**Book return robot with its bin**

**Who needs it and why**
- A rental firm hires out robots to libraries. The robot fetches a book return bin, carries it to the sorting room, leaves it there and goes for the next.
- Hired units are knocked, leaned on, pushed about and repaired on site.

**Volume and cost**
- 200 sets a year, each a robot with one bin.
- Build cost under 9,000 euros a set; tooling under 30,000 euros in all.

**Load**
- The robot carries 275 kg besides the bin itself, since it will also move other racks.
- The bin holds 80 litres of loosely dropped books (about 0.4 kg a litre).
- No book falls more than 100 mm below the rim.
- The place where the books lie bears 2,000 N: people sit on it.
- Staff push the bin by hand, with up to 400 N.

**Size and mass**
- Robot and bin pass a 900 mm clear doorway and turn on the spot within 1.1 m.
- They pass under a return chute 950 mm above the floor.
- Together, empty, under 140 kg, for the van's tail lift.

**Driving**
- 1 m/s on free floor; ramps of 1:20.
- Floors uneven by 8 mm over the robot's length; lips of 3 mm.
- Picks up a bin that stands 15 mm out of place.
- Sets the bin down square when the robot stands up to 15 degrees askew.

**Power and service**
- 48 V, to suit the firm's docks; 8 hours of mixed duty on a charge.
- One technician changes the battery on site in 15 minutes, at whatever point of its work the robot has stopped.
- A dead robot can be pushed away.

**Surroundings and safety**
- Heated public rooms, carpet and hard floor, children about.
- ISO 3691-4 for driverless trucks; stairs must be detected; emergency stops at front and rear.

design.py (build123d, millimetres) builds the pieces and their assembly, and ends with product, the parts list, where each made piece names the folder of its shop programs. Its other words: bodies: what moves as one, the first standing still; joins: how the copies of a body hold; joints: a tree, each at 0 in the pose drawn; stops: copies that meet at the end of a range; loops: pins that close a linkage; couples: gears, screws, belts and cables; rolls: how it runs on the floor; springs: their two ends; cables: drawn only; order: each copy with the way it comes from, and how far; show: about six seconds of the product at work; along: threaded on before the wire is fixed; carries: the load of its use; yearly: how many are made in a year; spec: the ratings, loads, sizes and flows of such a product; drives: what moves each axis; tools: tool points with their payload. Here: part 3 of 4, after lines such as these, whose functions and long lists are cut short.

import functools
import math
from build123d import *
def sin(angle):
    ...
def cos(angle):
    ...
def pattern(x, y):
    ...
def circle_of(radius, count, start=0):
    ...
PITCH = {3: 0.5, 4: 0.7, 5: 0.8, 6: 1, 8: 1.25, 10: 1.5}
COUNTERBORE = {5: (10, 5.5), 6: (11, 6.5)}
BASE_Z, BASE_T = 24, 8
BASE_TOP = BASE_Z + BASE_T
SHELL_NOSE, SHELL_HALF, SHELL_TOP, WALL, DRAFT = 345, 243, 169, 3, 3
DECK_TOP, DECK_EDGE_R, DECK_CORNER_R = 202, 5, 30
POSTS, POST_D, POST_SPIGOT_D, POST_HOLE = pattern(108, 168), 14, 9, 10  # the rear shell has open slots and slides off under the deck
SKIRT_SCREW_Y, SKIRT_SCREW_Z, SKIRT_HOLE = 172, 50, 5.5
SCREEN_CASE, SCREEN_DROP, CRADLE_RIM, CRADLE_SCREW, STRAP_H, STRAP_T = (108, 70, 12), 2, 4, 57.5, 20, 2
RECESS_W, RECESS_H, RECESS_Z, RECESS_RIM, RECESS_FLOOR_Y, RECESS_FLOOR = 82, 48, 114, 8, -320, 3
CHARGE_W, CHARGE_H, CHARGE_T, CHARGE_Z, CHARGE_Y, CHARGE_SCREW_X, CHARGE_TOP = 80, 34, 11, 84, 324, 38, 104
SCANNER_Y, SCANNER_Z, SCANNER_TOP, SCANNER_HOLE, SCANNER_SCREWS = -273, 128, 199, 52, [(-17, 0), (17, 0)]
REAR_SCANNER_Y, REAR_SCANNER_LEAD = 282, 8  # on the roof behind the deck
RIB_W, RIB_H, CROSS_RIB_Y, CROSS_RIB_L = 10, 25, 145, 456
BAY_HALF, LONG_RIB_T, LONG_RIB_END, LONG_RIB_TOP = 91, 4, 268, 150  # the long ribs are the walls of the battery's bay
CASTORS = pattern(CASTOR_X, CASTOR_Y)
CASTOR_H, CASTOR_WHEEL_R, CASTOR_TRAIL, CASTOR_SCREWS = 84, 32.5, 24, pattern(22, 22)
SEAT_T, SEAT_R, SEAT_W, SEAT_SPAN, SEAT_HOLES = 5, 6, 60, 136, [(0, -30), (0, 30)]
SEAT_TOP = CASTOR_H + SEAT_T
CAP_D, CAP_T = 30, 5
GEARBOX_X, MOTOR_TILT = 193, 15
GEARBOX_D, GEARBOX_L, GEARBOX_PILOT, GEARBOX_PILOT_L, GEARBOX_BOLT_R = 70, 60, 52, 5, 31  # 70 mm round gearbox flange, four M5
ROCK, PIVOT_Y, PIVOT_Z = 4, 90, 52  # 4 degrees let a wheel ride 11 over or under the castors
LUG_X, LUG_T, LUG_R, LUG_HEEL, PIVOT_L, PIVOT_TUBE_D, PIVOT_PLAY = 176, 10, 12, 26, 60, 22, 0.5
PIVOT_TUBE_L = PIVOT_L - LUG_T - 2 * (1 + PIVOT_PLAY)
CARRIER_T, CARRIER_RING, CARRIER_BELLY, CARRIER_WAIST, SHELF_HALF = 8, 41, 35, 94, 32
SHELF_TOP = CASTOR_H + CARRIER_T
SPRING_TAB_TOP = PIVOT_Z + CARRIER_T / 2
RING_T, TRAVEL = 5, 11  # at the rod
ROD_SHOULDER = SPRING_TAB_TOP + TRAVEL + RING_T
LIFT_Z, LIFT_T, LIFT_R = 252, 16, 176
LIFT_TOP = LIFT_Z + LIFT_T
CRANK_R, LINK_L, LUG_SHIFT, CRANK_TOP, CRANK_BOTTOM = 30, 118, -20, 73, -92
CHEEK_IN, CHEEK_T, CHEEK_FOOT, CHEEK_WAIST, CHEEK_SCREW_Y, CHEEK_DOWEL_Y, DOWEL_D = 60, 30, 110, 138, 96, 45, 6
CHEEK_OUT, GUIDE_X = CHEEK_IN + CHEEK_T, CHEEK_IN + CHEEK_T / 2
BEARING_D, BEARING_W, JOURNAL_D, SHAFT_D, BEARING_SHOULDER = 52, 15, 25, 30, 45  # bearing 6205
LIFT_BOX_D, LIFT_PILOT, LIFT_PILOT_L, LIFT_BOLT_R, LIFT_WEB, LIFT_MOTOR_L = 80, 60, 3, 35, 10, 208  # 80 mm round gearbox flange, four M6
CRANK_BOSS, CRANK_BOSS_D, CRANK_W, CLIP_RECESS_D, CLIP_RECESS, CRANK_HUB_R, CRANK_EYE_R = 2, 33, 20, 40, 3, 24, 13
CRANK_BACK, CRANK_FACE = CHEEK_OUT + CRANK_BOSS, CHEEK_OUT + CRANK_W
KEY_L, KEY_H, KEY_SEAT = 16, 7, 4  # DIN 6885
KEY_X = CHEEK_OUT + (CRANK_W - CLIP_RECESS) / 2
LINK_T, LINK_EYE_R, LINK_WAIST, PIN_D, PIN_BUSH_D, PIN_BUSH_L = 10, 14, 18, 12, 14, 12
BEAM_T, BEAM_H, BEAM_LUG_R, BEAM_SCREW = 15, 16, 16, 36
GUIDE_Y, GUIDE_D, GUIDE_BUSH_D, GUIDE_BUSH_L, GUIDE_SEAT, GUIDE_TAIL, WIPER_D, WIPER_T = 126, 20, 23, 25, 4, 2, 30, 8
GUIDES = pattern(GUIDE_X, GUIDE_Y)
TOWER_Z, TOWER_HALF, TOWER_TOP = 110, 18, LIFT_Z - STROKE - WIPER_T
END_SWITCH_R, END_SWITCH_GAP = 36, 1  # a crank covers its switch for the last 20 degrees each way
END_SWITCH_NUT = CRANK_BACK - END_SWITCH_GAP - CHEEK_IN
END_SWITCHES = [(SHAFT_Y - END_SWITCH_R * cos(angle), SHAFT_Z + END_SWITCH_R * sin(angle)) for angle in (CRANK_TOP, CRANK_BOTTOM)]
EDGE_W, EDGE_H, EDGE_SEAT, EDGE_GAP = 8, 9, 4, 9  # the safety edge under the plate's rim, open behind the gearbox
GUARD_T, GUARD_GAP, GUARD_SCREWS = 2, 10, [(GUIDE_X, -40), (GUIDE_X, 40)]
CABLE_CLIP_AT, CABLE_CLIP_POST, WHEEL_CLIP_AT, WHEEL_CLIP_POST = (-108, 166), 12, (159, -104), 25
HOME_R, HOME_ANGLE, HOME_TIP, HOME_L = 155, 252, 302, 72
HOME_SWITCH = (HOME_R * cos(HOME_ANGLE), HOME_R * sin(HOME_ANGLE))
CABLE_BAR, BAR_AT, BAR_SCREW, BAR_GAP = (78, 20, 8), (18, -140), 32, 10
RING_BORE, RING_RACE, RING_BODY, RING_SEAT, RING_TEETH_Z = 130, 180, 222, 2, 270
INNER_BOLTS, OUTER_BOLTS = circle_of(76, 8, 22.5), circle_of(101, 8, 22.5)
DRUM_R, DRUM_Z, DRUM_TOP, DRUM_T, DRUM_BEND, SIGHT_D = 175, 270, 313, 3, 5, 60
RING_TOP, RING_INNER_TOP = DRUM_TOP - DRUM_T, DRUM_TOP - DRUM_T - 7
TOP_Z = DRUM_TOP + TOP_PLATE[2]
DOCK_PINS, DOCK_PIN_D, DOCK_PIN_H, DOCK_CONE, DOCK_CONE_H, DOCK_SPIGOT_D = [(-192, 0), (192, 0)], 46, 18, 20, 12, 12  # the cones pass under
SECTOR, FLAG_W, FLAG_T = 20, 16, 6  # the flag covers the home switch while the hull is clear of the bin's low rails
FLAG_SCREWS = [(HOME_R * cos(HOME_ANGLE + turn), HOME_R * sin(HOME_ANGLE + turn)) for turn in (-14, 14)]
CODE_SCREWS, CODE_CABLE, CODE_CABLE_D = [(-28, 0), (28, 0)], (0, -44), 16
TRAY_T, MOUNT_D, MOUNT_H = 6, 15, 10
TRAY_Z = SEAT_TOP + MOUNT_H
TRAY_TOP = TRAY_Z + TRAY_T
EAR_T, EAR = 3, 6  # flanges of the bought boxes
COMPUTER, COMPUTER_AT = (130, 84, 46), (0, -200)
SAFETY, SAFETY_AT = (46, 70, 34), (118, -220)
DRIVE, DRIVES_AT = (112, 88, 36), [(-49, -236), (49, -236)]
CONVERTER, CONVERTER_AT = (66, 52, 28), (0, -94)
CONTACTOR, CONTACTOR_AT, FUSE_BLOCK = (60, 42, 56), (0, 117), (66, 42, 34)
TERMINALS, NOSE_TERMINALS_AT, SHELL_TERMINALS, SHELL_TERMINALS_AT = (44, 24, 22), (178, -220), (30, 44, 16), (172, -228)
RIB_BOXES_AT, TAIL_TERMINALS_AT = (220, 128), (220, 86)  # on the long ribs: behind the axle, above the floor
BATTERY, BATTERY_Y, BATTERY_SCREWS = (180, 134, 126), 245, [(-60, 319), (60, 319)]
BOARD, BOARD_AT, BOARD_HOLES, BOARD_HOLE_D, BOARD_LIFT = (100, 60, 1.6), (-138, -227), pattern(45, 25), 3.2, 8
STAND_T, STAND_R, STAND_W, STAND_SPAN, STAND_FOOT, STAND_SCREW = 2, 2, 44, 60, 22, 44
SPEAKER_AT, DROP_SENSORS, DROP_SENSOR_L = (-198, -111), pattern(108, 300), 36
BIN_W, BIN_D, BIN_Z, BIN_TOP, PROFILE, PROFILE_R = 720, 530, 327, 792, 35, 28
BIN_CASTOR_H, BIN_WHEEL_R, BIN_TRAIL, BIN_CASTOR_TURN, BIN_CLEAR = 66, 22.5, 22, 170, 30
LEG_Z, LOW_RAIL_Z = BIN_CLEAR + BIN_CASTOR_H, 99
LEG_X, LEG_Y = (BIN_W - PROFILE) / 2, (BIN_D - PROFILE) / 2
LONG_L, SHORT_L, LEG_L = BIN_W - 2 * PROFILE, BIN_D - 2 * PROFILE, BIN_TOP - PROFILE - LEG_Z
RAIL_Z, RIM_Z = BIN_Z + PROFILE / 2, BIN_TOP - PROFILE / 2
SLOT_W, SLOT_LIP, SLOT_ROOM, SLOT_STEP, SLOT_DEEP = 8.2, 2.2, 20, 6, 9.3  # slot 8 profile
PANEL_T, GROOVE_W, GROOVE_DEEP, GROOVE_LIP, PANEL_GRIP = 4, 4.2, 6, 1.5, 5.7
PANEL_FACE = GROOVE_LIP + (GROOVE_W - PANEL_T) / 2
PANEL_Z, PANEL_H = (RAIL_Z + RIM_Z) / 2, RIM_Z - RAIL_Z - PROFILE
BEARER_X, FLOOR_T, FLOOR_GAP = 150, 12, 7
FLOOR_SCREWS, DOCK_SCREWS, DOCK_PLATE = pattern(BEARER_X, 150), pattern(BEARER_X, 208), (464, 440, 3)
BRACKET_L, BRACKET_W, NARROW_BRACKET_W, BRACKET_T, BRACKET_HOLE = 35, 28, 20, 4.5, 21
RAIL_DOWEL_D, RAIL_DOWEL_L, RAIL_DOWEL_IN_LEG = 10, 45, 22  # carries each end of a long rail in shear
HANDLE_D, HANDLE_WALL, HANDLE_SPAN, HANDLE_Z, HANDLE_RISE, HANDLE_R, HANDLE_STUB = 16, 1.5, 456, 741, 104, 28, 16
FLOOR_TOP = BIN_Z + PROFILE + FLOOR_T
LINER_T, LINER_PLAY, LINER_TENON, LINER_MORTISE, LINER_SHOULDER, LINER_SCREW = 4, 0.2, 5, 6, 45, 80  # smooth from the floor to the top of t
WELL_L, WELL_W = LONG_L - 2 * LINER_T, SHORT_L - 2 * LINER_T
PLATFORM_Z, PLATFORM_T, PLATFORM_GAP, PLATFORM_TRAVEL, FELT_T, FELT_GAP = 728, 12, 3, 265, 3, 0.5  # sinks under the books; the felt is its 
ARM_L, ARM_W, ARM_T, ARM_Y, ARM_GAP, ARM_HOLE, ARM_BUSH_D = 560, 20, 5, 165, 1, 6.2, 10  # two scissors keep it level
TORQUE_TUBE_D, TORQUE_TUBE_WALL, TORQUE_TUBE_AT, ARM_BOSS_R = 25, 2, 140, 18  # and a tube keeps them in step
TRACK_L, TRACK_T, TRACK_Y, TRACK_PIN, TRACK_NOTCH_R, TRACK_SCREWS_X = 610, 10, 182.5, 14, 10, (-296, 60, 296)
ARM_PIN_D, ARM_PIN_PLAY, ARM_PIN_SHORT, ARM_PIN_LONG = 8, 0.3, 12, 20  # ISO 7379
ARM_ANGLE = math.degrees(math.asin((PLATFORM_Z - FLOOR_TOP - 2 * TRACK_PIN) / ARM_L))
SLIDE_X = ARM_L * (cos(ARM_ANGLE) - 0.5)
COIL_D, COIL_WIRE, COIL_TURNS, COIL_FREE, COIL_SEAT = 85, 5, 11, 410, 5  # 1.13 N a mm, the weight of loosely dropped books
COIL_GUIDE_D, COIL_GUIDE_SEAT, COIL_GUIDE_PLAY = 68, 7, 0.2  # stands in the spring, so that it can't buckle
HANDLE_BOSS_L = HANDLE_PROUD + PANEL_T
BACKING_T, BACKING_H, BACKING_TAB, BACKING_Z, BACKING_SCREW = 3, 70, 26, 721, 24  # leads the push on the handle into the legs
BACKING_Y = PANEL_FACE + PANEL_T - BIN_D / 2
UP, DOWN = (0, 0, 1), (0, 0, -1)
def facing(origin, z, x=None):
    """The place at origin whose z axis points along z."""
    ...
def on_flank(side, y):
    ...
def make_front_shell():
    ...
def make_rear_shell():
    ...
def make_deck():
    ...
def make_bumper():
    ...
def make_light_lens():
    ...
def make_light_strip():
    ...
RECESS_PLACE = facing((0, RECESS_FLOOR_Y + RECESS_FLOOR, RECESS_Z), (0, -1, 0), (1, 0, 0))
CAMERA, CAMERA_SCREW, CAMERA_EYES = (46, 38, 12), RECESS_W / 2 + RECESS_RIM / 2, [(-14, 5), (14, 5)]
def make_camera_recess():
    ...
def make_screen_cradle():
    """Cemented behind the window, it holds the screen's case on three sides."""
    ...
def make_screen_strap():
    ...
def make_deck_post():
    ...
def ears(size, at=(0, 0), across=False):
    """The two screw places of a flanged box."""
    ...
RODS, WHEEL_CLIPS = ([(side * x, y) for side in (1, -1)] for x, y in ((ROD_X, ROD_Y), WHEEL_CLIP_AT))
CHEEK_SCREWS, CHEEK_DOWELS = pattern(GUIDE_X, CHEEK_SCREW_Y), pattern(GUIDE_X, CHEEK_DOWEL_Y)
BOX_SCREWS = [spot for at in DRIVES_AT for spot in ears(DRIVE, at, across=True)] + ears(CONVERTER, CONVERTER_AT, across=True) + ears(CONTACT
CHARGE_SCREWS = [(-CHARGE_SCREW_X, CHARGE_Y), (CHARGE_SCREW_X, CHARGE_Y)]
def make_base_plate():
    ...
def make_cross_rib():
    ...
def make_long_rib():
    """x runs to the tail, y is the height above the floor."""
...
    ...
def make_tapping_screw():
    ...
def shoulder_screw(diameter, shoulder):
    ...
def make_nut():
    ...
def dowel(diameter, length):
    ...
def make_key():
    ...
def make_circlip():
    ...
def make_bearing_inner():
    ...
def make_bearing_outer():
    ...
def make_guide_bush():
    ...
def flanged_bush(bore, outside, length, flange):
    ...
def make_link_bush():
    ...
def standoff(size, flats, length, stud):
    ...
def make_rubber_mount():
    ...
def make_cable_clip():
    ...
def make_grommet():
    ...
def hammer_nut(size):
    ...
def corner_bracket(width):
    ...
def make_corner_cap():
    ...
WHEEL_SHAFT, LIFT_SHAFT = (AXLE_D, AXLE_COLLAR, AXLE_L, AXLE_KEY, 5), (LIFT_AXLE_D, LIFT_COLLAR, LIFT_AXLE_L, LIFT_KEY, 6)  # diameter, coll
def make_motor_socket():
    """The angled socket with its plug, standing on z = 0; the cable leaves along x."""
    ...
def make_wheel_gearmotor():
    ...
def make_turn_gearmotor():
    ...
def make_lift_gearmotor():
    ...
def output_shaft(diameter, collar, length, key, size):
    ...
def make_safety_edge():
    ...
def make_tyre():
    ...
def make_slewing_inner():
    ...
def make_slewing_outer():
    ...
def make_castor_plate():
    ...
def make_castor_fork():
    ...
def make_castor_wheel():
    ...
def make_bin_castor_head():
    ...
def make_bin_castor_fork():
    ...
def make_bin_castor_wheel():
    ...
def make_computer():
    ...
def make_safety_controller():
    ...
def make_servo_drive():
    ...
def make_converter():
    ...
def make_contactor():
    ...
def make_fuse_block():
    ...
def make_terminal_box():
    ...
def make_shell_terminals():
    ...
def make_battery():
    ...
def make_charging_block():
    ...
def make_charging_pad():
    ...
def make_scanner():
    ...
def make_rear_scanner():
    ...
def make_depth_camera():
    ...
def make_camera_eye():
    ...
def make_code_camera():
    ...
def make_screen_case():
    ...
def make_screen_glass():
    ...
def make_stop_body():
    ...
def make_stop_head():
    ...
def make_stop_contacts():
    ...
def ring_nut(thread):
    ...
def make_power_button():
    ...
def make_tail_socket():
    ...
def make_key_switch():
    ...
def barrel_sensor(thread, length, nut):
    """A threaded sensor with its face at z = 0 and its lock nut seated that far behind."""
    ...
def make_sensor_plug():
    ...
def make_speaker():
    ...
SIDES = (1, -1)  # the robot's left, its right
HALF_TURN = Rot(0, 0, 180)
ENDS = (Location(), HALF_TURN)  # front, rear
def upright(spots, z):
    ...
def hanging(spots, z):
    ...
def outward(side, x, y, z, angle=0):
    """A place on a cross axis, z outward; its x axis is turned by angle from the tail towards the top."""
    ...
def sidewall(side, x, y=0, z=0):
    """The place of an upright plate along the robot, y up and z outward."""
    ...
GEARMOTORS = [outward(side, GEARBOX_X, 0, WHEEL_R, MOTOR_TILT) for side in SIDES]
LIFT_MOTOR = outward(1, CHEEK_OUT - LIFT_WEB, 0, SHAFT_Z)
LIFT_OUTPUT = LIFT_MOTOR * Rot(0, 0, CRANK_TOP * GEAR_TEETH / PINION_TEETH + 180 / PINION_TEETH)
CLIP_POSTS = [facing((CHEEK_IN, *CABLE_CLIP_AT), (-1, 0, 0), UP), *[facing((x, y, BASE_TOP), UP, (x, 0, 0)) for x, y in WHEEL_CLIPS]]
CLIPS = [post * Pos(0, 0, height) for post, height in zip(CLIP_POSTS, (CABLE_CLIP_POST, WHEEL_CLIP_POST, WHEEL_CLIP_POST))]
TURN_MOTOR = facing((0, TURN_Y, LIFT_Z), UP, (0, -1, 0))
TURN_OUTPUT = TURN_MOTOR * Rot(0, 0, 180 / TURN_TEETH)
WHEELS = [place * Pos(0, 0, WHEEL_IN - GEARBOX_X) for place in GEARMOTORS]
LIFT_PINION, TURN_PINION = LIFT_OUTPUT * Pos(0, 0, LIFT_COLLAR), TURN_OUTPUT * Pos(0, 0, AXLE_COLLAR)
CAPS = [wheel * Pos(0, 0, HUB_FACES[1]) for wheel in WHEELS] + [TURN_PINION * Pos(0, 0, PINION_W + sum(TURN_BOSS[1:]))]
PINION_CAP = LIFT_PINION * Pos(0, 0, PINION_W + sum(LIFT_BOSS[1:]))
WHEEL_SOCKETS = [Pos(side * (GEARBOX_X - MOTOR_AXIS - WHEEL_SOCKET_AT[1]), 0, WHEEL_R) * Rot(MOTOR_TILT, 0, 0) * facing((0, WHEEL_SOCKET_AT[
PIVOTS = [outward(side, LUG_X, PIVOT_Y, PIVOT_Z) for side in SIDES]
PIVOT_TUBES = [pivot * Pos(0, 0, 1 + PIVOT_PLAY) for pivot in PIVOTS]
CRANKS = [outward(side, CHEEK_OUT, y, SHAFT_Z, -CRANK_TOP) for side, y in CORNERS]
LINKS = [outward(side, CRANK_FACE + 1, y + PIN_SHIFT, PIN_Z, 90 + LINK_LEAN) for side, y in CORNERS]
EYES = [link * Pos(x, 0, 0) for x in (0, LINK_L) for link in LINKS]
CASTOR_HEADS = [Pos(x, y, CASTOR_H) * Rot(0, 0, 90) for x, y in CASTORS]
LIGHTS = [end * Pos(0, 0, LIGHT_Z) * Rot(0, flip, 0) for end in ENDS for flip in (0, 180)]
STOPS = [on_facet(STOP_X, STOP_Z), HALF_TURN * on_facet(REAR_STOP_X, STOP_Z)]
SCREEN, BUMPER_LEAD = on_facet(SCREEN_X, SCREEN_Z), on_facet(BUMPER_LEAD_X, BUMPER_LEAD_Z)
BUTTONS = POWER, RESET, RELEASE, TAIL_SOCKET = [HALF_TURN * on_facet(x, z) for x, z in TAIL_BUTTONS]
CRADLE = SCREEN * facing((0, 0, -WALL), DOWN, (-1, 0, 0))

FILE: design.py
FUSE_PLACE, REAR_CONVERTER, TAIL_TERMINALS = (sidewall(side, BAY_HALF + LONG_RIB_T, *at) for side, at in ((1, RIB_BOXES_AT), (-1, RIB_BOXES_AT), (-1, TAIL_TERMINALS_AT)))
CHARGE_PADS = [facing((side * CHARGE_W / 4, CHARGE_Y + CHARGE_T / 2, CHARGE_Z), (0, 1, 0), (1, 0, 0)) for side in SIDES]
SKIRT_SPOTS = [(side, y) for y in (-SKIRT_SCREW_Y, SKIRT_SCREW_Y) for side in SIDES]
LENGTHWISE = Rot(0, 0, 90)
BIN_CORNERS = [Pos(x, y, 0) * Rot(0, 0, 90 * k) for k, (x, y) in enumerate(pattern(LEG_X, LEG_Y))]
BIN_CASTORS = [Pos(x, y, LEG_Z) * Rot(0, 0, BIN_CASTOR_TURN) for x, y in pattern(LEG_X, LEG_Y)]
ARM_FOOT, ARM_HEAD = FLOOR_TOP + TRACK_PIN, PLATFORM_Z - TRACK_PIN
ARM_CROSS = ((SLIDE_X - ARM_L / 2) / 2, (ARM_FOOT + ARM_HEAD) / 2)
INNER_ARMS, OUTER_ARMS = ([facing((ARM_CROSS[0], end * y, ARM_CROSS[1]), (0, 1, 0), (cos(angle), 0, sin(angle))) for end in (1, -1)]
                          for y, angle in ((ARM_Y + ARM_T / 2, ARM_ANGLE), (ARM_Y + 1.5 * ARM_T + ARM_GAP, -ARM_ANGLE)))
LONG_PINS, MIDDLE_PINS, OUTER_PINS = ([facing((x, end * y, z), (0, end, 0)) for x, z in spots for end in (1, -1)] for y, spots in (
    (ARM_Y + ARM_T, [(-ARM_L / 2, ARM_FOOT), (SLIDE_X, ARM_HEAD)]), (ARM_Y + ARM_T, [ARM_CROSS]), (ARM_Y + 2 * ARM_T + ARM_GAP, [(SLIDE_X, ARM_FOOT), (-ARM_L / 2, ARM_HEAD)])))
LONG_LINERS = [facing((0, end * SHORT_L / 2, FLOOR_TOP), (0, -end, 0), (end, 0, 0)) for end in (1, -1)]
SHORT_LINERS = [facing((side * LONG_L / 2, 0, FLOOR_TOP), (-side, 0, 0), (0, -side, 0)) for side in SIDES]
LINER_SEATS = [panel * Pos(*spot) for panels, width in ((LONG_LINERS, LONG_L), (SHORT_LINERS, WELL_W)) for panel in panels for spot in liner_screws(width)]
HANDLE_ENDS = [facing((side * HANDLE_SPAN / 2, BACKING_Y, HANDLE_Z), (0, -1, 0)) for side in SIDES]


def lengthwise(side, inner, thickness, y=0, z=0):
    """The place of an upright plate that both sides share: x to the tail, y up."""
    return facing((side * (inner + thickness / 2) - thickness / 2, y, z), (1, 0, 0), (0, 1, 0))


def long_member(end, z):
    return facing((0, end * LEG_Y, z), (end, 0, 0), (0, end, 0))


def short_member(side, x, z):
    return facing((side * x, 0, z), (0, -side, 0), (side, 0, 0))


def inner_corners():
    """Where the bin's brackets sit: the corner, and the ways of its two legs."""
    for x, y in pattern(1, 1):
        yield (x * LEG_X, y * SHORT_L / 2, BIN_Z), (0, -y, 0), DOWN
        yield (x * LEG_X, y * SHORT_L / 2, LOW_RAIL_Z + PROFILE), (0, -y, 0), UP
        yield (x * LONG_L / 2, y * SHORT_L / 2, RAIL_Z), (-x, 0, 0), (0, -y, 0)
        yield (x * (BEARER_X + PROFILE / 2), y * SHORT_L / 2, RAIL_Z), (x, 0, 0), (0, -y, 0)
    for x, y in pattern(1, 1):  # the narrow ones, between wall and liner
        yield (x * LONG_L / 2, y * LEG_Y, BIN_Z + PROFILE), (-x, 0, 0), UP


BRACKETS = [facing(corner, b, a) for corner, a, b in inner_corners()]
BRACKET_SEATS = [facing(Vector(corner) + Vector(along) * BRACKET_HOLE, out, along) for corner, a, b in inner_corners() for along, out in ((a, b), (b, a))]
FLOOR_SEATS = [facing((x, y, BIN_Z + PROFILE), UP, (0, 1, 0)) for x, y in FLOOR_SCREWS]
DOCK_SEATS = [facing((x, y, BIN_Z), DOWN, (0, 1, 0)) for x, y in DOCK_SCREWS]
STRIP_SEATS = [facing((x, -LEG_Y, BACKING_Z + z), (-x, 0, 0), UP) for x, z in pattern(LONG_L / 2, BACKING_SCREW)]
NUT_SEATS = BRACKET_SEATS + FLOOR_SEATS + DOCK_SEATS + STRIP_SEATS


def raised(places, by):
    return [place * Pos(0, 0, by) for place in places]


def behind(places, by):
    """The places on the far side of a wall, turned to face away from it."""
    return [place * facing((0, 0, -by), DOWN) for place in places]


def each(places, piece):
    return [place * piece for place in places]


if __name__ == "__main__":
    assembly = Compound(children=[
        Pos(0, 0, BASE_Z) * make_base_plate(),  # Base plate-1
        *each([end * Pos(0, -CROSS_RIB_Y, BASE_TOP + RIB_H / 2) for end in ENDS], make_cross_rib()),  # Cross rib
        *each([lengthwise(side, BAY_HALF, LONG_RIB_T) for side in SIDES], make_long_rib()),  # Long rib
        *each(upright(CASTORS[2:], SEAT_TOP), make_castor_seat()),  # Castor seat
        *each([lengthwise(side, LUG_X - LUG_T, LUG_T, PIVOT_Y, PIVOT_Z) for side in SIDES], make_inner_lug()),  # Inner lug
        *each([lengthwise(side, LUG_X + PIVOT_L - LUG_T, LUG_T, PIVOT_Y, PIVOT_Z) for side in SIDES], make_outer_lug()),  # Outer lug
        *each([facing((side * (SHELL_HALF - WALL / cos(DRAFT)), y, BASE_TOP), UP, (side, 0, 0)) for side, y in SKIRT_SPOTS], make_shell_bracket()),  # Shell bracket
        *each(CASTOR_HEADS, make_castor_plate()),  # Castor plate
        *each(CASTOR_HEADS, make_castor_fork()),  # Castor fork
        *each([head * facing((CASTOR_TRAIL, 0, CASTOR_WHEEL_R - CASTOR_H), (0, side, 0)) for head in CASTOR_HEADS for side in SIDES], make_castor_wheel()),  # Castor wheel
        *each([seat * Pos(*spot) for seat in upright(CASTORS[:2], SHELF_TOP) + upright(CASTORS[2:], SEAT_TOP) for spot in CASTOR_SCREWS], sunk_screw(5, 12)),  # Castor screw
        *each(upright(RODS, BASE_TOP), make_suspension_rod()),  # Suspension rod
        *each(hanging(RODS, BASE_Z), button_screw(6, 20)),  # Rod screw
        *each(hanging(CHEEK_SCREWS, BASE_Z), button_screw(8, 20)),  # Base screw
        *each(upright(RODS, BASE_TOP) + upright(RODS, ROD_SHOULDER - RING_T), make_droop_ring()),  # Droop ring
        *each([lengthwise(side, GEARBOX_X, CARRIER_T) for side in SIDES], make_carrier()),  # Carrier
        *each(PIVOT_TUBES, make_pivot_tube()),  # Pivot tube
        *each([facing((x, y, CASTOR_H), UP, (x, 0, 0)) for x, y in CASTORS[:2]], make_castor_shelf()),  # Castor shelf
        *each([facing((x, y, SPRING_TAB_TOP - CARRIER_T), UP, (x, 0, 0)) for x, y in RODS], make_spring_tab()),  # Spring tab
        *each(behind(PIVOT_TUBES, 0) + raised(PIVOT_TUBES, PIVOT_TUBE_L), make_link_bush()),  # Pivot bush
        *each(PIVOTS, shoulder_screw(PIN_D, PIVOT_L)),  # Pivot pin
        *each(GEARMOTORS, make_wheel_gearmotor()),  # Wheel gearmotor
        *each(WHEEL_SOCKETS, make_motor_socket()),  # Wheel motor socket
        *each(GEARMOTORS, output_shaft(*WHEEL_SHAFT)),  # Wheel shaft
        *each([motor * Pos(x, y, CARRIER_T) for motor in GEARMOTORS for x, y in circle_of(GEARBOX_BOLT_R, 4, 45)], button_screw(5, 16)),  # Wheel motor screw
        *each(WHEELS, make_wheel_hub()),  # Wheel hub
        *each(WHEELS, make_tyre()),  # Tyre
        *each(CAPS, make_shaft_cap()),  # Shaft cap
        *each(raised(CAPS, CAP_T), sunk_screw(5, 16)),  # Cap screw
        *each(upright(RODS, SPRING_TAB_TOP), make_wheel_spring()),  # Wheel spring
        sidewall(1, CHEEK_IN) * make_motor_cheek(),  # Motor cheek-1
        sidewall(-1, CHEEK_IN) * make_idle_cheek(),  # Idle cheek-1
        *each(upright(CHEEK_DOWELS, BASE_Z), dowel(DOWEL_D, 16)),  # Dowel
        *each(upright(GUIDES, TOWER_Z) + upright(GUIDES, TOWER_TOP - GUIDE_BUSH_L), make_guide_bush()),  # Guide bush
        *each(upright(GUIDES, TOWER_TOP), make_wiper()),  # Wiper
        CLIP_POSTS[0] * standoff(4, 7, CABLE_CLIP_POST, 8),  # Clip standoff-1
        *each(CLIP_POSTS[1:], standoff(4, 7, WHEEL_CLIP_POST, 8)),  # Wheel clip standoff
        *each(CLIPS, make_cable_clip()),  # Cable clip
        *each(raised(CLIPS, 2), button_screw(4, 8)),  # Clip screw
        *each(upright(GUARD_SCREWS, CHEEK_WAIST), standoff(4, 7, GUARD_GAP, 8)),  # Guard standoff
        Pos(0, 0, CHEEK_WAIST + GUARD_GAP) * make_gear_guard(),  # Gear guard-1
        *each(upright(GUARD_SCREWS, CHEEK_WAIST + GUARD_GAP + GUARD_T), button_screw(4, 8)),  # Guard screw
        LIFT_MOTOR * make_lift_gearmotor(),  # Lift gearmotor-1
        LIFT_OUTPUT * output_shaft(*LIFT_SHAFT),  # Lift output-1
        *each([LIFT_MOTOR * Pos(x, y, LIFT_WEB) for x, y in LIFT_BOLTS], sunk_screw(6, 20)),  # Lift motor screw
        LIFT_PINION * make_lift_pinion(),  # Lift pinion-1
        PINION_CAP * make_pinion_cap(),  # Pinion cap-1
        PINION_CAP * Pos(0, 0, CAP_T) * sunk_screw(6, 16),  # Pinion screw-1
        *each([outward(1, 0, y, z, -CRANK_TOP) for y, z in SHAFTS], make_crank_shaft()),  # Crank shaft
        *each(raised(CRANKS, -BEARING_W), make_bearing_inner()),  # Bearing inner
        *each(raised(CRANKS, -BEARING_W), make_bearing_outer()),  # Bearing outer
        *each([crank * facing((JOURNAL_D / 2 - KEY_SEAT, 0, KEY_X - CHEEK_OUT), (1, 0, 0), UP) for crank in CRANKS], make_key()),  # Key
        *each(CRANKS[:2], make_crank_gear()),  # Crank gear
        *each(CRANKS[2:], make_crank()),  # Crank
        *each(raised(CRANKS, CRANK_W - CLIP_RECESS), make_circlip()),  # Shaft circlip
        *each(LINKS, make_link()),  # Link
        *each([eye * Rot(180, 0, 0) for eye in EYES], make_link_bush()),  # Link bush
        *each(raised(EYES, -1), shoulder_screw(PIN_D, PIN_BUSH_L)),  # Link pin
        *each([outward(-1, CRANK_BACK - END_SWITCH_GAP, y, z) for y, z in END_SWITCHES], barrel_sensor(8, 40, END_SWITCH_NUT)),  # End switch
        Pos(0, 0, LIFT_Z) * make_lift_plate(),  # Lift plate-1
        Pos(0, 0, LIFT_Z + EDGE_SEAT) * make_safety_edge(),  # Safety edge-1
        *each([sidewall(side, CRANK_FACE - BEAM_T, LUG_SHIFT, LIFT_Z) for side in SIDES], make_lift_beam()),  # Lift beam
        *each(upright(BEAM_SCREWS, LIFT_TOP - COUNTERBORE[6][1]), cap_screw(6, 20)),  # Beam screw
        *each(upright(GUIDES, TOWER_Z - GUIDE_TAIL), make_guide_rod()),  # Guide rod
        *each(upright(GUIDES, LIFT_TOP), button_screw(8, 25)),  # Guide screw
        TURN_MOTOR * make_turn_gearmotor(),  # Turn gearmotor-1
        TURN_OUTPUT * output_shaft(*WHEEL_SHAFT),  # Turn output-1
        *each(upright(TURN_BOLTS, LIFT_TOP - COUNTERBORE[5][1]), cap_screw(5, 20)),  # Turn motor screw
        TURN_PINION * make_turn_pinion(),  # Turn pinion-1
        Pos(*HOME_SWITCH, HOME_TIP) * barrel_sensor(12, HOME_L, HOME_TIP - LIFT_Z),  # Home switch-1
        Pos(*HOME_SWITCH, HOME_TIP - HOME_L) * make_sensor_plug(),  # Home switch plug-1
        *each(hanging(BAR_SCREWS, LIFT_Z), standoff(4, 7, BAR_GAP, 8)),  # Bar standoff
        Pos(*BAR_AT, LIFT_Z - BAR_GAP - CABLE_BAR[2]) * make_cable_bar(),  # Cable bar-1
        *each(hanging(BAR_SCREWS, LIFT_Z - BAR_GAP - CABLE_BAR[2]), button_screw(4, 14)),  # Bar screw
        Pos(*CODE_CABLE, LIFT_Z) * make_grommet(),  # Grommet-1
        Pos(0, 0, LIFT_TOP - RING_SEAT) * make_code_camera(),  # Code camera-1
        *each(upright(CODE_SCREWS, LIFT_TOP - RING_SEAT + EAR_T), button_screw(4, 12)),  # Code camera screw
        Location() * make_slewing_inner(),  # Slewing ring inner-1
        Location() * make_slewing_outer(),  # Slewing ring outer-1

        *each(upright(INNER_BOLTS, RING_INNER_TOP - 8), cap_screw(6, 40)),  # Ring screw
        Pos(0, 0, DRUM_TOP) * Rot(180, 0, 0) * make_drum(),  # Drum-1
        Pos(0, 0, DRUM_TOP) * make_top_plate(),  # Top plate-1
        *each(upright(OUTER_BOLTS, TOP_Z), sunk_screw(6, 25)),  # Top screw
        Pos(0, 0, RING_TOP - FLAG_T) * make_home_flag(),  # Home flag-1
        *each(hanging(FLAG_SCREWS, RING_TOP - FLAG_T), sunk_screw(4, 16)),  # Flag screw
        Pos(0, 0, TOP_Z) * make_top_pad(),  # Top pad-1
        *each(upright(DOCK_PINS, TOP_Z), make_docking_pin()),  # Docking pin
        Pos(0, BATTERY_Y, BASE_TOP) * make_battery(),  # Battery-1
        *each(upright(BATTERY_SCREWS, BASE_TOP + EAR_T), cap_screw(5, 10)),  # Battery screw
        FUSE_PLACE * make_fuse_block(),  # Fuse block-1
        Pos(*CONTACTOR_AT, BASE_TOP) * make_contactor(),  # Contactor-1
        *each([place * LENGTHWISE for place in upright(DRIVES_AT, BASE_TOP)], make_servo_drive()),  # Servo drive
        *each([Pos(*CONVERTER_AT, BASE_TOP) * LENGTHWISE.inverse(), REAR_CONVERTER], make_converter()),  # Converter
        *each([Pos(*NOSE_TERMINALS_AT, TRAY_TOP) * LENGTHWISE, TAIL_TERMINALS], make_terminal_box()),  # Terminal box
        *each(upright(BOX_SCREWS, BASE_TOP + EAR_T), button_screw(4, 8)),  # Box screw
        *each([place * Pos(*spot, EAR_T) for place, size in ((FUSE_PLACE, FUSE_BLOCK), (REAR_CONVERTER, CONVERTER), (TAIL_TERMINALS, TERMINALS)) for spot in ears(size)], button_screw(4, 6)),  # Rib screw
        Pos(0, CHARGE_Y, BASE_TOP) * make_charging_block(),  # Charging block-1
        CHARGE_PADS[0] * make_charging_pad(),  # Plus pad-1
        CHARGE_PADS[1] * make_charging_pad(),  # Minus pad-1
        *each(upright(CHARGE_SCREWS, CHARGE_TOP), cap_screw(5, 80)),  # Charging screw
        *each(hanging(DROP_SENSORS, BASE_Z), barrel_sensor(12, DROP_SENSOR_L, BASE_T)),  # Drop sensor
        Pos(*SPEAKER_AT, BASE_TOP) * make_speaker(),  # Speaker-1
        *each(upright(MOUNTS, SEAT_TOP), make_rubber_mount()),  # Rubber mount
        Pos(0, 0, TRAY_Z) * make_tray(),  # Tray-1
        *each(upright(MOUNTS, TRAY_TOP), button_screw(4, 10)),  # Mount screw
        Pos(*COMPUTER_AT, TRAY_TOP) * make_computer(),  # Computer-1
        Pos(*SAFETY_AT, TRAY_TOP) * make_safety_controller(),  # Safety controller-1
        *each(upright(TRAY_SCREWS, TRAY_TOP + EAR_T) + upright(STAND_SCREWS, TRAY_TOP + STAND_T), button_screw(4, 8)),  # Tray screw
        *each(upright(BOARD_SCREWS, TRAY_TOP), standoff(3, 5.5, BOARD_LIFT, 6)),  # Board standoff
        Pos(*BOARD_AT, TRAY_TOP + BOARD_LIFT) * make_io_board(),  # IO board-1
        *each(upright(BOARD_SCREWS, TRAY_TOP + BOARD_LIFT + BOARD[2]), button_screw(3, 6)),  # Board screw
        Pos(0, SCANNER_Y, TRAY_TOP) * make_scanner_stand(),  # Scanner stand-1
        Pos(0, SCANNER_Y, SCANNER_Z) * make_scanner(),  # Scanner-1
        *each(hanging([(x, SCANNER_Y + y) for x, y in SCANNER_SCREWS], SCANNER_Z - STAND_T), button_screw(4, 8)),  # Scanner screw
        *each(upright(POSTS, BASE_TOP), make_deck_post()),  # Deck post
        *each(hanging(POSTS, BASE_Z), button_screw(4, 16)),  # Post screw
        Location() * make_front_shell(),  # Front shell-1
        HALF_TURN * make_rear_shell(),  # Rear shell-1
        *each([on_flank(side, y) for side, y in SKIRT_SPOTS], button_screw(4, 8)),  # Skirt screw
        *each(ENDS, make_bumper()),  # Bumper
        *each(LIGHTS, make_light_lens()),  # Light lens
        *each(LIGHTS, make_light_strip()),  # LED strip
        SCREEN * make_screen_case(),  # Screen case-1
        SCREEN * make_screen_glass(),  # Screen glass-1
        CRADLE * make_screen_cradle(),  # Screen cradle-1
        CRADLE * Pos(0, 0, SCREEN_CASE[2]) * make_screen_strap(),  # Screen strap-1
        *each([CRADLE * Pos(side * CRADLE_SCREW, 0, SCREEN_CASE[2] + STRAP_T) for side in SIDES], make_tapping_screw()),  # Strap screw
        RECESS_PLACE * make_camera_recess(),  # Camera recess-1
        RECESS_PLACE * make_depth_camera(),  # Depth camera-1
        *each([RECESS_PLACE * Pos(x, y, RECESS_FLOOR + 5) for x, y in CAMERA_EYES], make_camera_eye()),  # Camera eye
        *each([RECESS_PLACE * facing((side * CAMERA_SCREW, 0, -2), DOWN) for side in SIDES], make_tapping_screw()),  # Camera screw
        *each(STOPS, make_stop_body()),  # Stop body
        *each(STOPS, make_stop_head()),  # Stop head
        *each(raised(STOPS, -WALL - 6), ring_nut(22)),  # Stop nut
        *each(STOPS, make_stop_contacts()),  # Stop contacts
        POWER * make_power_button(),  # Power button-1
        RESET * make_power_button(),  # Reset button-1
        RELEASE * make_key_switch(),  # Release switch-1
        POWER * Pos(0, 0, -WALL - 6) * ring_nut(19),  # Power nut-1
        RESET * Pos(0, 0, -WALL - 6) * ring_nut(19),  # Reset nut-1
        RELEASE * Pos(0, 0, -WALL - 6) * ring_nut(19),  # Release nut-1
        TAIL_SOCKET * make_tail_socket(),  # Tail socket-1
        TAIL_SOCKET * Pos(0, 0, -WALL - 6) * ring_nut(19),  # Tail nut-1
        Pos(0, REAR_SCANNER_Y, SHELL_TOP) * make_rear_scanner(),  # Rear scanner-1
        *each(hanging([(x, REAR_SCANNER_Y + y) for x, y in SCANNER_SCREWS], SHELL_TOP - WALL), button_screw(4, 8)),  # Rear scanner screw
        *each([end * Pos(*SHELL_TERMINALS_AT, SHELL_TOP - WALL) for end in ENDS], make_shell_terminals()),  # Shell terminals
        *each(upright(POSTS, SHELL_TOP), standoff(4, 7, DECK_TOP - WALL - SHELL_TOP, 8)),  # Deck standoff
        Pos(0, 0, SHELL_TOP) * make_deck(),  # Deck-1
        *each(upright(POSTS, DECK_TOP), button_screw(4, 10)),  # Deck screw
        *each(raised(BIN_CORNERS, LEG_Z + LEG_L / 2), make_bin_leg()),  # Bin leg
        *each([long_member(end, RAIL_Z) for end in (-1, 1)], make_long_rail()),  # Long rail
        *each([short_member(side, x, z) for x, z in ((LEG_X, RAIL_Z), (LEG_X, LOW_RAIL_Z + PROFILE / 2), (BEARER_X, RAIL_Z)) for side in SIDES], make_short_rail()),  # Short rail
        *each([long_member(end, RIM_Z) for end in (-1, 1)], make_long_rim()),  # Long rim
        *each([short_member(side, LEG_X, RIM_Z) for side in SIDES], make_short_rim()),  # Short rim
        *each(raised(BIN_CORNERS, RIM_Z), make_corner_cap()),  # Corner cap
        *each(BRACKETS[:-4], corner_bracket(BRACKET_W)),  # Corner bracket
        *each(BRACKETS[-4:], corner_bracket(NARROW_BRACKET_W)),  # Narrow bracket
        *each([facing((x + math.copysign(RAIL_DOWEL_IN_LEG, x), y, RAIL_Z), (-x, 0, 0)) for x, y in pattern(LONG_L / 2, LEG_Y)], dowel(RAIL_DOWEL_D, RAIL_DOWEL_L)),  # Rail dowel
        *each(raised(NUT_SEATS, -SLOT_LIP), hammer_nut(6)),  # Hammer nut
        *each(raised(BRACKET_SEATS, BRACKET_T), button_screw(6, 12)),  # Bracket screw
        Pos(0, 0, BIN_Z + PROFILE) * make_bin_floor(),  # Bin floor-1
        *each(raised(FLOOR_SEATS, FLOOR_T), sunk_screw(6, 20)),  # Floor screw
        *each(LONG_LINERS, make_long_liner()),  # Long liner
        *each(SHORT_LINERS, make_short_liner()),  # Short liner
        *each(raised(LINER_SEATS, -SLOT_LIP), hammer_nut(4)),  # Liner nut
        *each(raised(LINER_SEATS, LINER_T), sunk_screw(4, 10)),  # Liner screw
        Pos(0, 0, FLOOR_TOP - COIL_SEAT) * make_platform_spring(),  # Platform spring-1
        Pos(0, 0, FLOOR_TOP - COIL_GUIDE_SEAT) * make_spring_guide(),  # Spring guide-1
        *each([facing((0, end * TRACK_Y, z), (0, turn, 0), (1, 0, 0)) for z, turn in ((FLOOR_TOP, -1), (PLATFORM_Z, 1)) for end in (1, -1)], make_scissor_track()),  # Scissor track
        *each(hanging(TRACK_SCREWS, FLOOR_TOP - FLOOR_T) + upright(TRACK_SCREWS, PLATFORM_Z + PLATFORM_T), sunk_screw(5, 25)),  # Track screw
        *each(INNER_ARMS, make_inner_arm()),  # Inner arm
        INNER_ARMS[1] * Pos(TORQUE_TUBE_AT, 0, 1 - ARM_T / 2) * make_torque_tube(),  # Torque tube-1
        *each(OUTER_ARMS, make_outer_arm()),  # Outer arm
        *each(behind(MIDDLE_PINS, -ARM_GAP), flanged_bush(ARM_PIN_D, ARM_BUSH_D, ARM_PIN_SHORT, 15)),  # Arm bush
        *each(LONG_PINS, shoulder_screw(ARM_PIN_D, ARM_PIN_LONG)),  # Long arm pin
        *each(MIDDLE_PINS + OUTER_PINS, shoulder_screw(ARM_PIN_D, ARM_PIN_SHORT)),  # Arm pin
        *each(behind(LONG_PINS + MIDDLE_PINS + OUTER_PINS, ARM_T), make_nut()),  # Arm nut
        Pos(0, 0, PLATFORM_Z) * make_platform(),  # Platform-1
        Pos(0, 0, PLATFORM_Z + PLATFORM_T) * make_platform_felt(),  # Platform felt-1
        Pos(0, 0, BIN_Z - DOCK_PLATE[2]) * make_docking_plate(),  # Docking plate-1
        *each(raised(DOCK_SEATS, DOCK_PLATE[2]), button_screw(6, 10)),  # Docking screw
        facing((0, BACKING_Y, PANEL_Z), (0, -1, 0), (1, 0, 0)) * make_front_wall(),  # Front wall-1
        facing((0, BIN_D / 2 - PANEL_FACE - PANEL_T, PANEL_Z), (0, 1, 0), (-1, 0, 0)) * make_rear_wall(),  # Rear wall-1
        *each([sidewall(side, BIN_W / 2 - PANEL_FACE - PANEL_T, 0, PANEL_Z) for side in SIDES], make_side_wall()),  # Side wall
        Pos(0, BACKING_Y - HANDLE_BOSS_L, HANDLE_Z) * make_handle(),  # Handle-1
        *each(HANDLE_ENDS, make_handle_end()),  # Handle end
        facing((0, BACKING_Y, BACKING_Z), (0, 1, 0), (1, 0, 0)) * make_backing_strip(),  # Backing strip-1
        *each(raised(STRIP_SEATS, BACKING_T), button_screw(6, 10)),  # Strip screw
        *each([end * facing((0, 0, -BACKING_T), DOWN) for end in HANDLE_ENDS], button_screw(8, 16)),  # Handle screw
        *each(BIN_CASTORS, make_bin_castor_head()),  # Bin castor head
        *each(BIN_CASTORS, make_bin_castor_fork()),  # Bin castor fork
        *each([head * facing((BIN_TRAIL, 0, BIN_WHEEL_R - BIN_CASTOR_H), (0, 1, 0)) for head in BIN_CASTORS], make_bin_castor_wheel()),  # Bin castor wheel
    ])


# ---------------------------------------------------------------- product

def copies(name, *numbers):
    """Copies by number; a pair (first, last) is a run."""
    runs = [range(n[0], n[1] + 1) if isinstance(n, tuple) else [n] for n in numbers or [1]]
    return [f"{name}-{k}" for run in runs for k in run]


def made(name, material, finish, **more):
    return {name: {"folder": name.lower().replace(" ", "_"), "material": material, "finish": finish, **more}}


def bought(name, what, material, finish, grams, *threads, **more):
    return {name: {"bought": what, "material": material, "finish": finish, "grams": grams, **({"threads": list(threads)} if threads else {}), **more}}


def thread(male, size, spot, start, end, pitch=None):
    return {"male": male, "d": size, "pitch": pitch or PITCH[size], "from": [*spot, start], "to": [*spot, end]}


def flange_threads(radius, size):
    return [thread(False, size, spot, 0, -12) for spot in circle_of(radius, 4, 45)]


def end_thread(shaft):
    return thread(False, shaft[4], (0, 0), shaft[1] + shaft[2], shaft[1] + shaft[2] - 15)


def point(place, x=0, y=0, z=0):
    return list((place * Pos(x, y, z)).position)


def way(place, x=0, y=0, z=1):
    return list((place * Pos(x, y, z)).position - place.position)


STEEL, ALLOY, SHAFT_STEEL, EXTRUSION = "mild steel S235", "aluminium 6061-T6", "hardened shaft steel", "aluminium 6063-T6"
GEAR_STEEL = "alloy steel 42CrMo4"  # quenched and tempered bar, 30 HRC, cut as sold
ARM_STEEL = "structural steel S700MC"  # the scissor's arms carry a sitter on the way down
COATED, SHELL_BLACK, BIN_GREY, FRAME_GREY = "black paint", "#1c1d20 plastic", "#b4b2ab plastic", "aluminium"
WHEEL_UNIT = "servo gearmotor 48 V 400 W, right-angle gearbox 20:1, brake, encoder"
LIFT_UNIT = "servo gearmotor 48 V 400 W, planetary gearbox 80:1, brake, encoder"
TURN_UNIT = "servo gearmotor 48 V 200 W, right-angle gearbox 30:1, brake, encoder"
RING_UNIT = "four-point slewing bearing 130 x 244 x 44, sealed, 120 teeth of module 2"
CASTOR_UNIT = "low twin-wheel swivel castor 65, trail 24, polyurethane, tapped plate 58 x 58, 150 kg"
BIN_CASTOR_UNIT = "swivel castor 45 x 18, polyurethane on a steel core, stem M10 x 15, brake, 110 kg"
STOP_UNIT = "emergency stop switch for a 22 mm hole, mushroom 30, latching, 2 NC"
POWER_UNIT = "latching push button 19 mm, 48 V 2 A"
RESET_UNIT = "momentary push button 19 mm, 24 V 2 A"
RELEASE_UNIT = "key switch 19 mm, 24 V 2 A"
TAIL_SOCKET_UNIT = "keyed two-pole panel socket 19 mm, 24 V 5 A, with a diode in its lead"
SCREEN_UNIT = "touch screen 4.3 inch, 12 V 3 W, bonded cover glass"
CAMERA_UNIT = "depth camera 72 x 50 degrees, USB 5 V 2 W"
HOME_UNIT = "inductive proximity switch M12, 24 V, lit plug"
CHARGE_UNIT = "charging contact block, 2 poles and a pilot contact, 60 V 20 A"
# All pins, and the screws of wheels, suspension, lift, turntable and bin frame, are set with medium thread lock, which is no join here
SCREWS = {
    "Castor screw": "ISO10642 M5x12", "Base screw": "ISO7380 M8x20", "Wheel motor screw": "ISO7380 M5x16", "Cap screw": "ISO10642 M5x16", "Pinion screw": "ISO10642 M6x16",
    "Rod screw": "ISO7380 M6x20", "Lift motor screw": "ISO10642 M6x20", "Beam screw": "ISO4762 M6x20", "Guide screw": "ISO7380 M8x25",
    "Turn motor screw": "ISO4762 M5x20", "Bar screw": "ISO7380 M4x14", "Code camera screw": "ISO7380 M4x12", "Ring screw": "ISO4762 M6x40",
    "Top screw": "ISO10642 M6x25", "Flag screw": "ISO10642 M4x16", "Battery screw": "ISO4762 M5x10", "Box screw": "ISO7380 M4x8",
    "Rib screw": "ISO7380 M4x6", "Charging screw": "ISO4762 M5x80", "Mount screw": "ISO7380 M4x10", "Tray screw": "ISO7380 M4x8",
    "Board screw": "ISO7380 M3x6", "Scanner screw": "ISO7380 M4x8", "Rear scanner screw": "ISO7380 M4x8", "Post screw": "ISO7380 M4x16", "Skirt screw": "ISO7380 M4x8",
    "Camera screw": "TAPPING 2.9x9.5", "Strap screw": "TAPPING 2.9x9.5", "Deck screw": "ISO7380 M4x10", "Bracket screw": "ISO7380 M6x12", "Floor screw": "ISO10642 M6x20",
    "Docking screw": "ISO7380 M6x10", "Handle screw": "ISO7380 M8x16", "Track screw": "ISO10642 M5x25", "Liner screw": "ISO10642 M4x10", "Arm nut": "ISO4032 M6",
    "Dowel": "ISO2338 6x16", "Rail dowel": "ISO2338 10x45", "Clip screw": "ISO7380 M4x8", "Guard screw": "ISO7380 M4x8", "Strip screw": "ISO7380 M6x10",
}
AXIS = (0, 0)

pieces = {
    **made("Base plate", STEEL, COATED), **made("Cross rib", STEEL, COATED), **made("Long rib", STEEL, COATED),
    **made("Castor seat", STEEL, COATED), **made("Shell bracket", STEEL, COATED), **made("Inner lug", STEEL, COATED), **made("Outer lug", STEEL, COATED),
    **made("Carrier", STEEL, COATED), **made("Pivot tube", STEEL, COATED), **made("Castor shelf", STEEL, COATED), **made("Spring tab", STEEL, COATED),
    **made("Suspension rod", ALLOY, "aluminium"),
    **made("Wheel spring", "spring steel", "blackened steel"), **made("Droop ring", "rubber NBR", "black rubber"),
    **made("Wheel hub", ALLOY, "aluminium"), **made("Shaft cap", "free-cutting steel 11SMnPb30", "zinc steel"), **made("Pinion cap", "free-cutting steel 11SMnPb30", "zinc steel"),
    **made("Motor cheek", ALLOY, COATED), **made("Idle cheek", ALLOY, COATED),
    **made("Crank shaft", "steel C45", "blackened steel"), **made("Crank gear", GEAR_STEEL, "blackened steel"), **made("Crank", "steel C45", "blackened steel"),
    **made("Lift pinion", GEAR_STEEL, "blackened steel"), **made("Turn pinion", "steel C45", "blackened steel"),
    **made("Link", STEEL, "blackened steel"), **made("Lift beam", STEEL, "blackened steel"),
    **made("Guide rod", SHAFT_STEEL, "blackened steel"), **made("Wiper", "rubber NBR", "black rubber"),
    **made("Lift plate", ALLOY, COATED), **made("Cable bar", ALLOY, "aluminium"), **made("Gear guard", "aluminium 5052-H32", COATED),
    **made("Drum", "aluminium 5052-H32", "polished aluminium"), **made("Top plate", ALLOY, COATED), **made("Top pad", "rubber NBR", "black rubber"),
    **made("Docking pin", "stainless steel 303", "stainless steel"), **made("Home flag", STEEL, "zinc steel"),
    **made("Screen cradle", "ABS", "black plastic"), **made("Screen strap", "aluminium 5052-H32", "aluminium"),
    **made("Tray", ALLOY, "aluminium"), **made("Scanner stand", "aluminium 5052-H32", "aluminium"), **made("IO board", "FR4", "green"),
    **made("Deck post", ALLOY, "aluminium"), **made("Front shell", "ABS", SHELL_BLACK), **made("Rear shell", "ABS", SHELL_BLACK),
    **made("Deck", "ABS", "#2a2b2e plastic"), **made("Camera recess", "ABS", "black plastic"), **made("Light lens", "acrylic", "#19f06e plastic"),
    **made("Bin leg", EXTRUSION, FRAME_GREY), **made("Long rail", EXTRUSION, FRAME_GREY), **made("Short rail", EXTRUSION, FRAME_GREY),
    **made("Long rim", EXTRUSION, FRAME_GREY), **made("Short rim", EXTRUSION, FRAME_GREY),
    **made("Front wall", "ABS", BIN_GREY), **made("Rear wall", "ABS", BIN_GREY), **made("Side wall", "ABS", BIN_GREY),
    **made("Bin floor", "plywood", "plywood"), **made("Docking plate", STEEL, COATED), **made("Backing strip", "structural steel S355", "zinc steel"),
    **made("Platform", "plywood", "plywood"), **made("Platform felt", "felt", "#55585c felt"), **made("Long liner", "plywood", "plywood"), **made("Short liner", "plywood", "plywood"),
    **made("Scissor track", "acetal (POM)", "black plastic"), **made("Platform spring", "spring steel", "blackened steel"),
    **made("Inner arm", ARM_STEEL, COATED), **made("Outer arm", ARM_STEEL, COATED), **made("Torque tube", STEEL, COATED),
    **made("Handle", "stainless steel 304", "polished stainless steel"), **made("Handle end", "stainless steel 304", "polished stainless steel"),
    **made("Spring guide", "beech", "beech"),
    **{name: {"bought": size} for name, size in SCREWS.items()},
    "Bearing inner": {"bought": "BEARING 6205"}, "Bearing outer": {"bought": "BEARING 6205"},
    **bought("Castor plate", CASTOR_UNIT, "zinc steel", "zinc steel", 150, *[thread(False, 5, spot, 0, -5) for spot in CASTOR_SCREWS]),
    **bought("Castor fork", CASTOR_UNIT, "zinc steel", "zinc steel", 260),
    **bought("Castor wheel", CASTOR_UNIT, "polyurethane on steel", "dark grey plastic", 200),
    **bought("Pivot bush", "flanged composite bush 12 x 14 x 12, flange 20", "mild steel strip with sintered bronze and PTFE lining", "tin-plated steel", 5),
    **bought("Pivot pin", "shoulder screw 12 x 60, M10, ISO 7379, 12.9", "alloy steel 12.9", "bright steel", 76, thread(True, 10, AXIS, -3, -16)),
    **bought("Wheel gearmotor", WHEEL_UNIT, "aluminium and steel", "black paint", 3400, *flange_threads(GEARBOX_BOLT_R, 5)),
    **bought("Wheel motor socket", WHEEL_UNIT, "zinc", "nickel", 40),
    **bought("Wheel shaft", WHEEL_UNIT, "alloy steel", "ground steel", 200, end_thread(WHEEL_SHAFT)),
    **bought("Tyre", "press-on polyurethane tyre 150 x 40 x 126, steel band", "polyurethane on steel", "#9a9c98 plastic", 450),
    **bought("Lift gearmotor", LIFT_UNIT, "aluminium and steel", "black paint", 4100, *flange_threads(LIFT_BOLT_R, 6)),
    **bought("Lift output", LIFT_UNIT, "alloy steel", "ground steel", 210, end_thread(LIFT_SHAFT)),
    **bought("Turn gearmotor", TURN_UNIT, "aluminium and steel", "black paint", 3100, *flange_threads(GEARBOX_BOLT_R, 5)),
    **bought("Turn output", TURN_UNIT, "alloy steel", "ground steel", 200, end_thread(WHEEL_SHAFT)),
    **bought("Guide bush", "wrapped composite bush 20 x 23 x 25", "mild steel strip with sintered bronze and PTFE lining", "tin-plated steel", 19),
    **bought("Link bush", "flanged composite bush 12 x 14 x 12, flange 20", "mild steel strip with sintered bronze and PTFE lining", "tin-plated steel", 5),
    **bought("Link pin", "shoulder screw 12 x 12, M10, 12.9", "alloy steel 12.9", "bright steel", 34, thread(True, 10, AXIS, -3, -16)),
    **bought("Key", "parallel key DIN6885 A 8 x 7 x 16, steel C45", "steel C45", "bright steel", 6),
    **bought("Shaft circlip", "external circlip DIN 471 25 x 1.2", "spring steel", "blackened steel", 2, flexible=True),
    **bought("Arm pin", "shoulder screw 8 x 12, M6, ISO 7379, 12.9", "alloy steel 12.9", "bright steel", 12, thread(True, 6, AXIS, -2.6, -11)),
    **bought("Long arm pin", "shoulder screw 8 x 20, M6, ISO 7379, 12.9", "alloy steel 12.9", "bright steel", 15, thread(True, 6, AXIS, -2.6, -11)),
    **bought("Arm bush", "flanged plain bush 8 x 10 x 12, flange 15, plastic", "filled pa6 with solid lubricant", "dark grey plastic", 0.6),
    **bought("Safety edge", "pressure-sensitive safety edge 8 x 9, self-adhesive, switches within 1 mm", "rubber EPDM", "black rubber", 70),
    **bought("End switch", "inductive proximity switch M8, 24 V", "brass", "nickel", 20, thread(True, 8, AXIS, 0, -END_SWITCH_NUT, 1)),
    **bought("Home switch", HOME_UNIT, "brass", "nickel", 35, thread(True, 12, AXIS, 0, LIFT_Z - HOME_TIP, 1)),
    **bought("Home switch plug", HOME_UNIT, "TPU", "#ffa020 plastic", 5),
    **bought("Bar standoff", "brass spacer M4 x 10, stud 8, hexagon 7", "brass", "nickel", 4, thread(True, 4, AXIS, 0, -8), thread(False, 4, AXIS, BAR_GAP, 2)),
    **bought("Guard standoff", "brass spacer M4 x 10, stud 8, hexagon 7", "brass", "nickel", 4, thread(True, 4, AXIS, 0, -8), thread(False, 4, AXIS, GUARD_GAP, 2)),
    **bought("Clip standoff", "brass spacer M4 x 12, stud 8, hexagon 7", "brass", "nickel", 5, thread(True, 4, AXIS, 0, -8), thread(False, 4, AXIS, CABLE_CLIP_POST, CABLE_CLIP_POST - 8)),
    **bought("Wheel clip standoff", "brass spacer M4 x 25, stud 8, hexagon 7", "brass", "nickel", 9, thread(True, 4, AXIS, 0, -8), thread(False, 4, AXIS, WHEEL_CLIP_POST, WHEEL_CLIP_POST - 8)),
    **bought("Cable clip", "screw-on cable grip for a 10 mm cable", "PA6", "black plastic", 1),
    **bought("Grommet", "split rubber grommet, hole 16, grip 14", "rubber", "black rubber", 2),
    **bought("Deck standoff", "brass spacer M4 x 30, stud 8, hexagon 7", "brass", "brass", 11, thread(True, 4, AXIS, 0, -8), thread(False, 4, AXIS, 30, 22)),
    **bought("Board standoff", "brass spacer M3 x 8, stud 6, hexagon 5.5", "brass", "brass", 2, thread(True, 3, AXIS, 0, -6), thread(False, 3, AXIS, BOARD_LIFT, 2)),
    **bought("Code camera", "code-reading camera with six red LEDs, USB 5 V 2 W", "aluminium", "black paint", 80),
    **bought("Slewing ring inner", RING_UNIT, "bearing steel", "blackened steel", 3300),
    **bought("Slewing ring outer", RING_UNIT, "bearing steel", "blackened steel", 4500, *[thread(False, 6, spot, RING_TOP, RING_TOP - 18) for spot in OUTER_BOLTS]),
    **bought("Battery", "lithium iron phosphate battery pack 48 V 15 Ah, 45 A, with protection board and thermistors, charge gauge and data link", "cells in a steel case", "#24509a paint", 7000),
    **bought("Fuse block", "fuse and distribution block, main fuse 40 A 58 V", "PA6", "grey plastic", 120),
    **bought("Contactor", "two-pole DC contactor 60 V 50 A with precharge resistor and relay, coil 24 V 3 W", "PA6 and copper", "black plastic", 350),
    **bought("Servo drive", "dual servo drive 48 V, 2 x 30 A peak, 24 V logic supply, CAN, safe torque off, brake outputs", "aluminium", "#303338 paint", 520),
    **bought("Converter", "DC-DC converter 48 V in, set to 24 V or 12 V, 120 W, with an output diode", "aluminium", "aluminium", 220),
    **bought("Terminal box", "terminal box with keyed sockets, 24 V 5 A", "PA6", "grey plastic", 40),
    **bought("Shell terminals", "terminal box with one keyed socket, 24 V 5 A, self-adhesive", "PA6", "grey plastic", 25),
    **bought("Charging block", CHARGE_UNIT, "PA6", "black plastic", 90),
    **bought("Plus pad", CHARGE_UNIT, "copper", "copper", 17), **bought("Minus pad", CHARGE_UNIT, "copper", "copper", 17),
    **bought("Drop sensor", "optical floor sensor M12, 24 V", "brass", "nickel", 25, thread(True, 12, AXIS, 0, -BASE_T, 1)),
    **bought("Speaker", "voice loudspeaker 50 mm, 8 ohm, 2 W", "zinc steel", "zinc steel", 37),
    **bought("Rubber mount", "rubber buffer mount 15 x 10 M4, stud and tapped hole", "rubber on steel", "black rubber", 9, thread(True, 4, AXIS, 0, -SEAT_T), thread(False, 4, AXIS, MOUNT_H, MOUNT_H - 5)),
    **bought("Computer", "fanless navigation computer 12 V 20 W, CAN, radio, inertial unit", "aluminium", "#3a3d42 paint", 800),
    **bought("Safety controller", "two-channel safety controller 24 V 3 W, CAN, timed outputs", "PA6", "yellow plastic", 220),
    **bought("Scanner", "laser scanner 270 degrees, 24 V 4 W, Ethernet", "aluminium and PC", "black plastic", 130, *[thread(False, 4, spot, 0, 8) for spot in SCANNER_SCREWS]),
    **bought("Rear scanner", "flat laser scanner 270 degrees, 24 V 3 W, field outputs", "aluminium and PC", "black plastic", 90, *[thread(False, 4, spot, 0, 8) for spot in SCANNER_SCREWS]),
    **bought("Bumper", "pressure-sensitive safety edge 28 x 8, self-adhesive", "rubber EPDM", "black rubber", 150),
    **bought("LED strip", "LED strip, 9 green LEDs, 24 V 1 W, self-adhesive", "flexible board", "#c8ffdc plastic", 4, flexible=True),
    **bought("Screen case", SCREEN_UNIT, "ABS", "black plastic", 110), **bought("Screen glass", SCREEN_UNIT, "glass", "#9cd2ff plastic", 35),
    **bought("Depth camera", CAMERA_UNIT, "aluminium", "#262626 paint", 70), **bought("Camera eye", CAMERA_UNIT, "glass", "chrome", 0.2),
    **bought("Stop body", STOP_UNIT, "PA6", "#8a5a30 plastic", 14, thread(True, 22, AXIS, -13, -0.5, 1.5)),
    **bought("Stop head", STOP_UNIT, "PA6", "red plastic", 9),
    **bought("Stop nut", STOP_UNIT, "PA6", "grey plastic", 4, thread(False, 22, AXIS, 0, 6, 1.5)),
    **bought("Stop contacts", STOP_UNIT, "PA6", "grey plastic", 28),
    **bought("Power button", POWER_UNIT, "stainless steel", "stainless steel", 22, thread(True, 19, AXIS, -16, -0.5, 1)),
    **bought("Power nut", POWER_UNIT, "brass", "nickel", 5, thread(False, 19, AXIS, 0, 6, 1)),
    **bought("Reset button", RESET_UNIT, "stainless steel", "stainless steel", 22, thread(True, 19, AXIS, -16, -0.5, 1)),
    **bought("Reset nut", RESET_UNIT, "brass", "nickel", 5, thread(False, 19, AXIS, 0, 6, 1)),
    **bought("Release switch", RELEASE_UNIT, "zinc", "chrome", 30, thread(True, 19, AXIS, -16, -0.5, 1)),
    **bought("Release nut", RELEASE_UNIT, "brass", "nickel", 5, thread(False, 19, AXIS, 0, 6, 1)),
    **bought("Tail socket", TAIL_SOCKET_UNIT, "zinc", "chrome", 25, thread(True, 19, AXIS, -16, -0.5, 1)),
    **bought("Tail nut", TAIL_SOCKET_UNIT, "brass", "nickel", 5, thread(False, 19, AXIS, 0, 6, 1)),
    **bought("Corner cap", "three-way ball corner for profile 35, ribbed knock-in spigots", "PA6-GF30", "#9a9a98 plastic", 42),
    **bought("Corner bracket", "corner bracket 35 x 35 for slot 8, die-cast", "aluminium A380", "#77776f paint", 28),
    **bought("Narrow bracket", "corner bracket 35 x 35, 20 wide, for slot 8, die-cast", "aluminium A380", "#77776f paint", 22),
    **bought("Hammer nut", "hammer nut for profile, slot 8, M6, steel, with a holding spring", "mild steel", "zinc steel", 3.2, thread(False, 6, AXIS, 1.6, -4.2)),
    **bought("Liner nut", "hammer nut for profile, slot 8, M4, steel, with a holding spring", "mild steel", "zinc steel", 3.6, thread(False, 4, AXIS, 1.6, -4.2)),
    **bought("Bin castor head", BIN_CASTOR_UNIT, "zinc steel", "zinc steel", 37, thread(True, 10, AXIS, 0, 15)),
    **bought("Bin castor fork", BIN_CASTOR_UNIT, "zinc steel", "zinc steel", 90),
    **bought("Bin castor wheel", BIN_CASTOR_UNIT, "polyurethane on steel", "black plastic", 110),
}

HANDS = ("left", "right")
CASTOR_NAMES = ("rear left", "rear right", "front right", "front left")
CORNER_NAMES = ("front left", "rear left", "front right", "rear right")
BIN_COPIES = {"Bin leg": 4, "Long rail": 2, "Short rail": 6, "Long rim": 2, "Short rim": 2, "Corner cap": 4, "Corner bracket": len(BRACKETS) - 4, "Narrow bracket": 4, "Rail dowel": 4,
              "Hammer nut": len(NUT_SEATS), "Bracket screw": len(BRACKET_SEATS), "Bin floor": 1, "Floor screw": 4, "Docking plate": 1, "Docking screw": 4, "Front wall": 1, "Rear wall": 1,
              "Side wall": 2, "Handle": 1, "Handle end": 2, "Backing strip": 1, "Strip screw": 4, "Handle screw": 2, "Bin castor head": 4,
              "Long liner": 2, "Short liner": 2, "Liner nut": 8, "Liner screw": 8, "Scissor track": 2, "Track screw": 6, "Platform spring": 1, "Spring guide": 1}
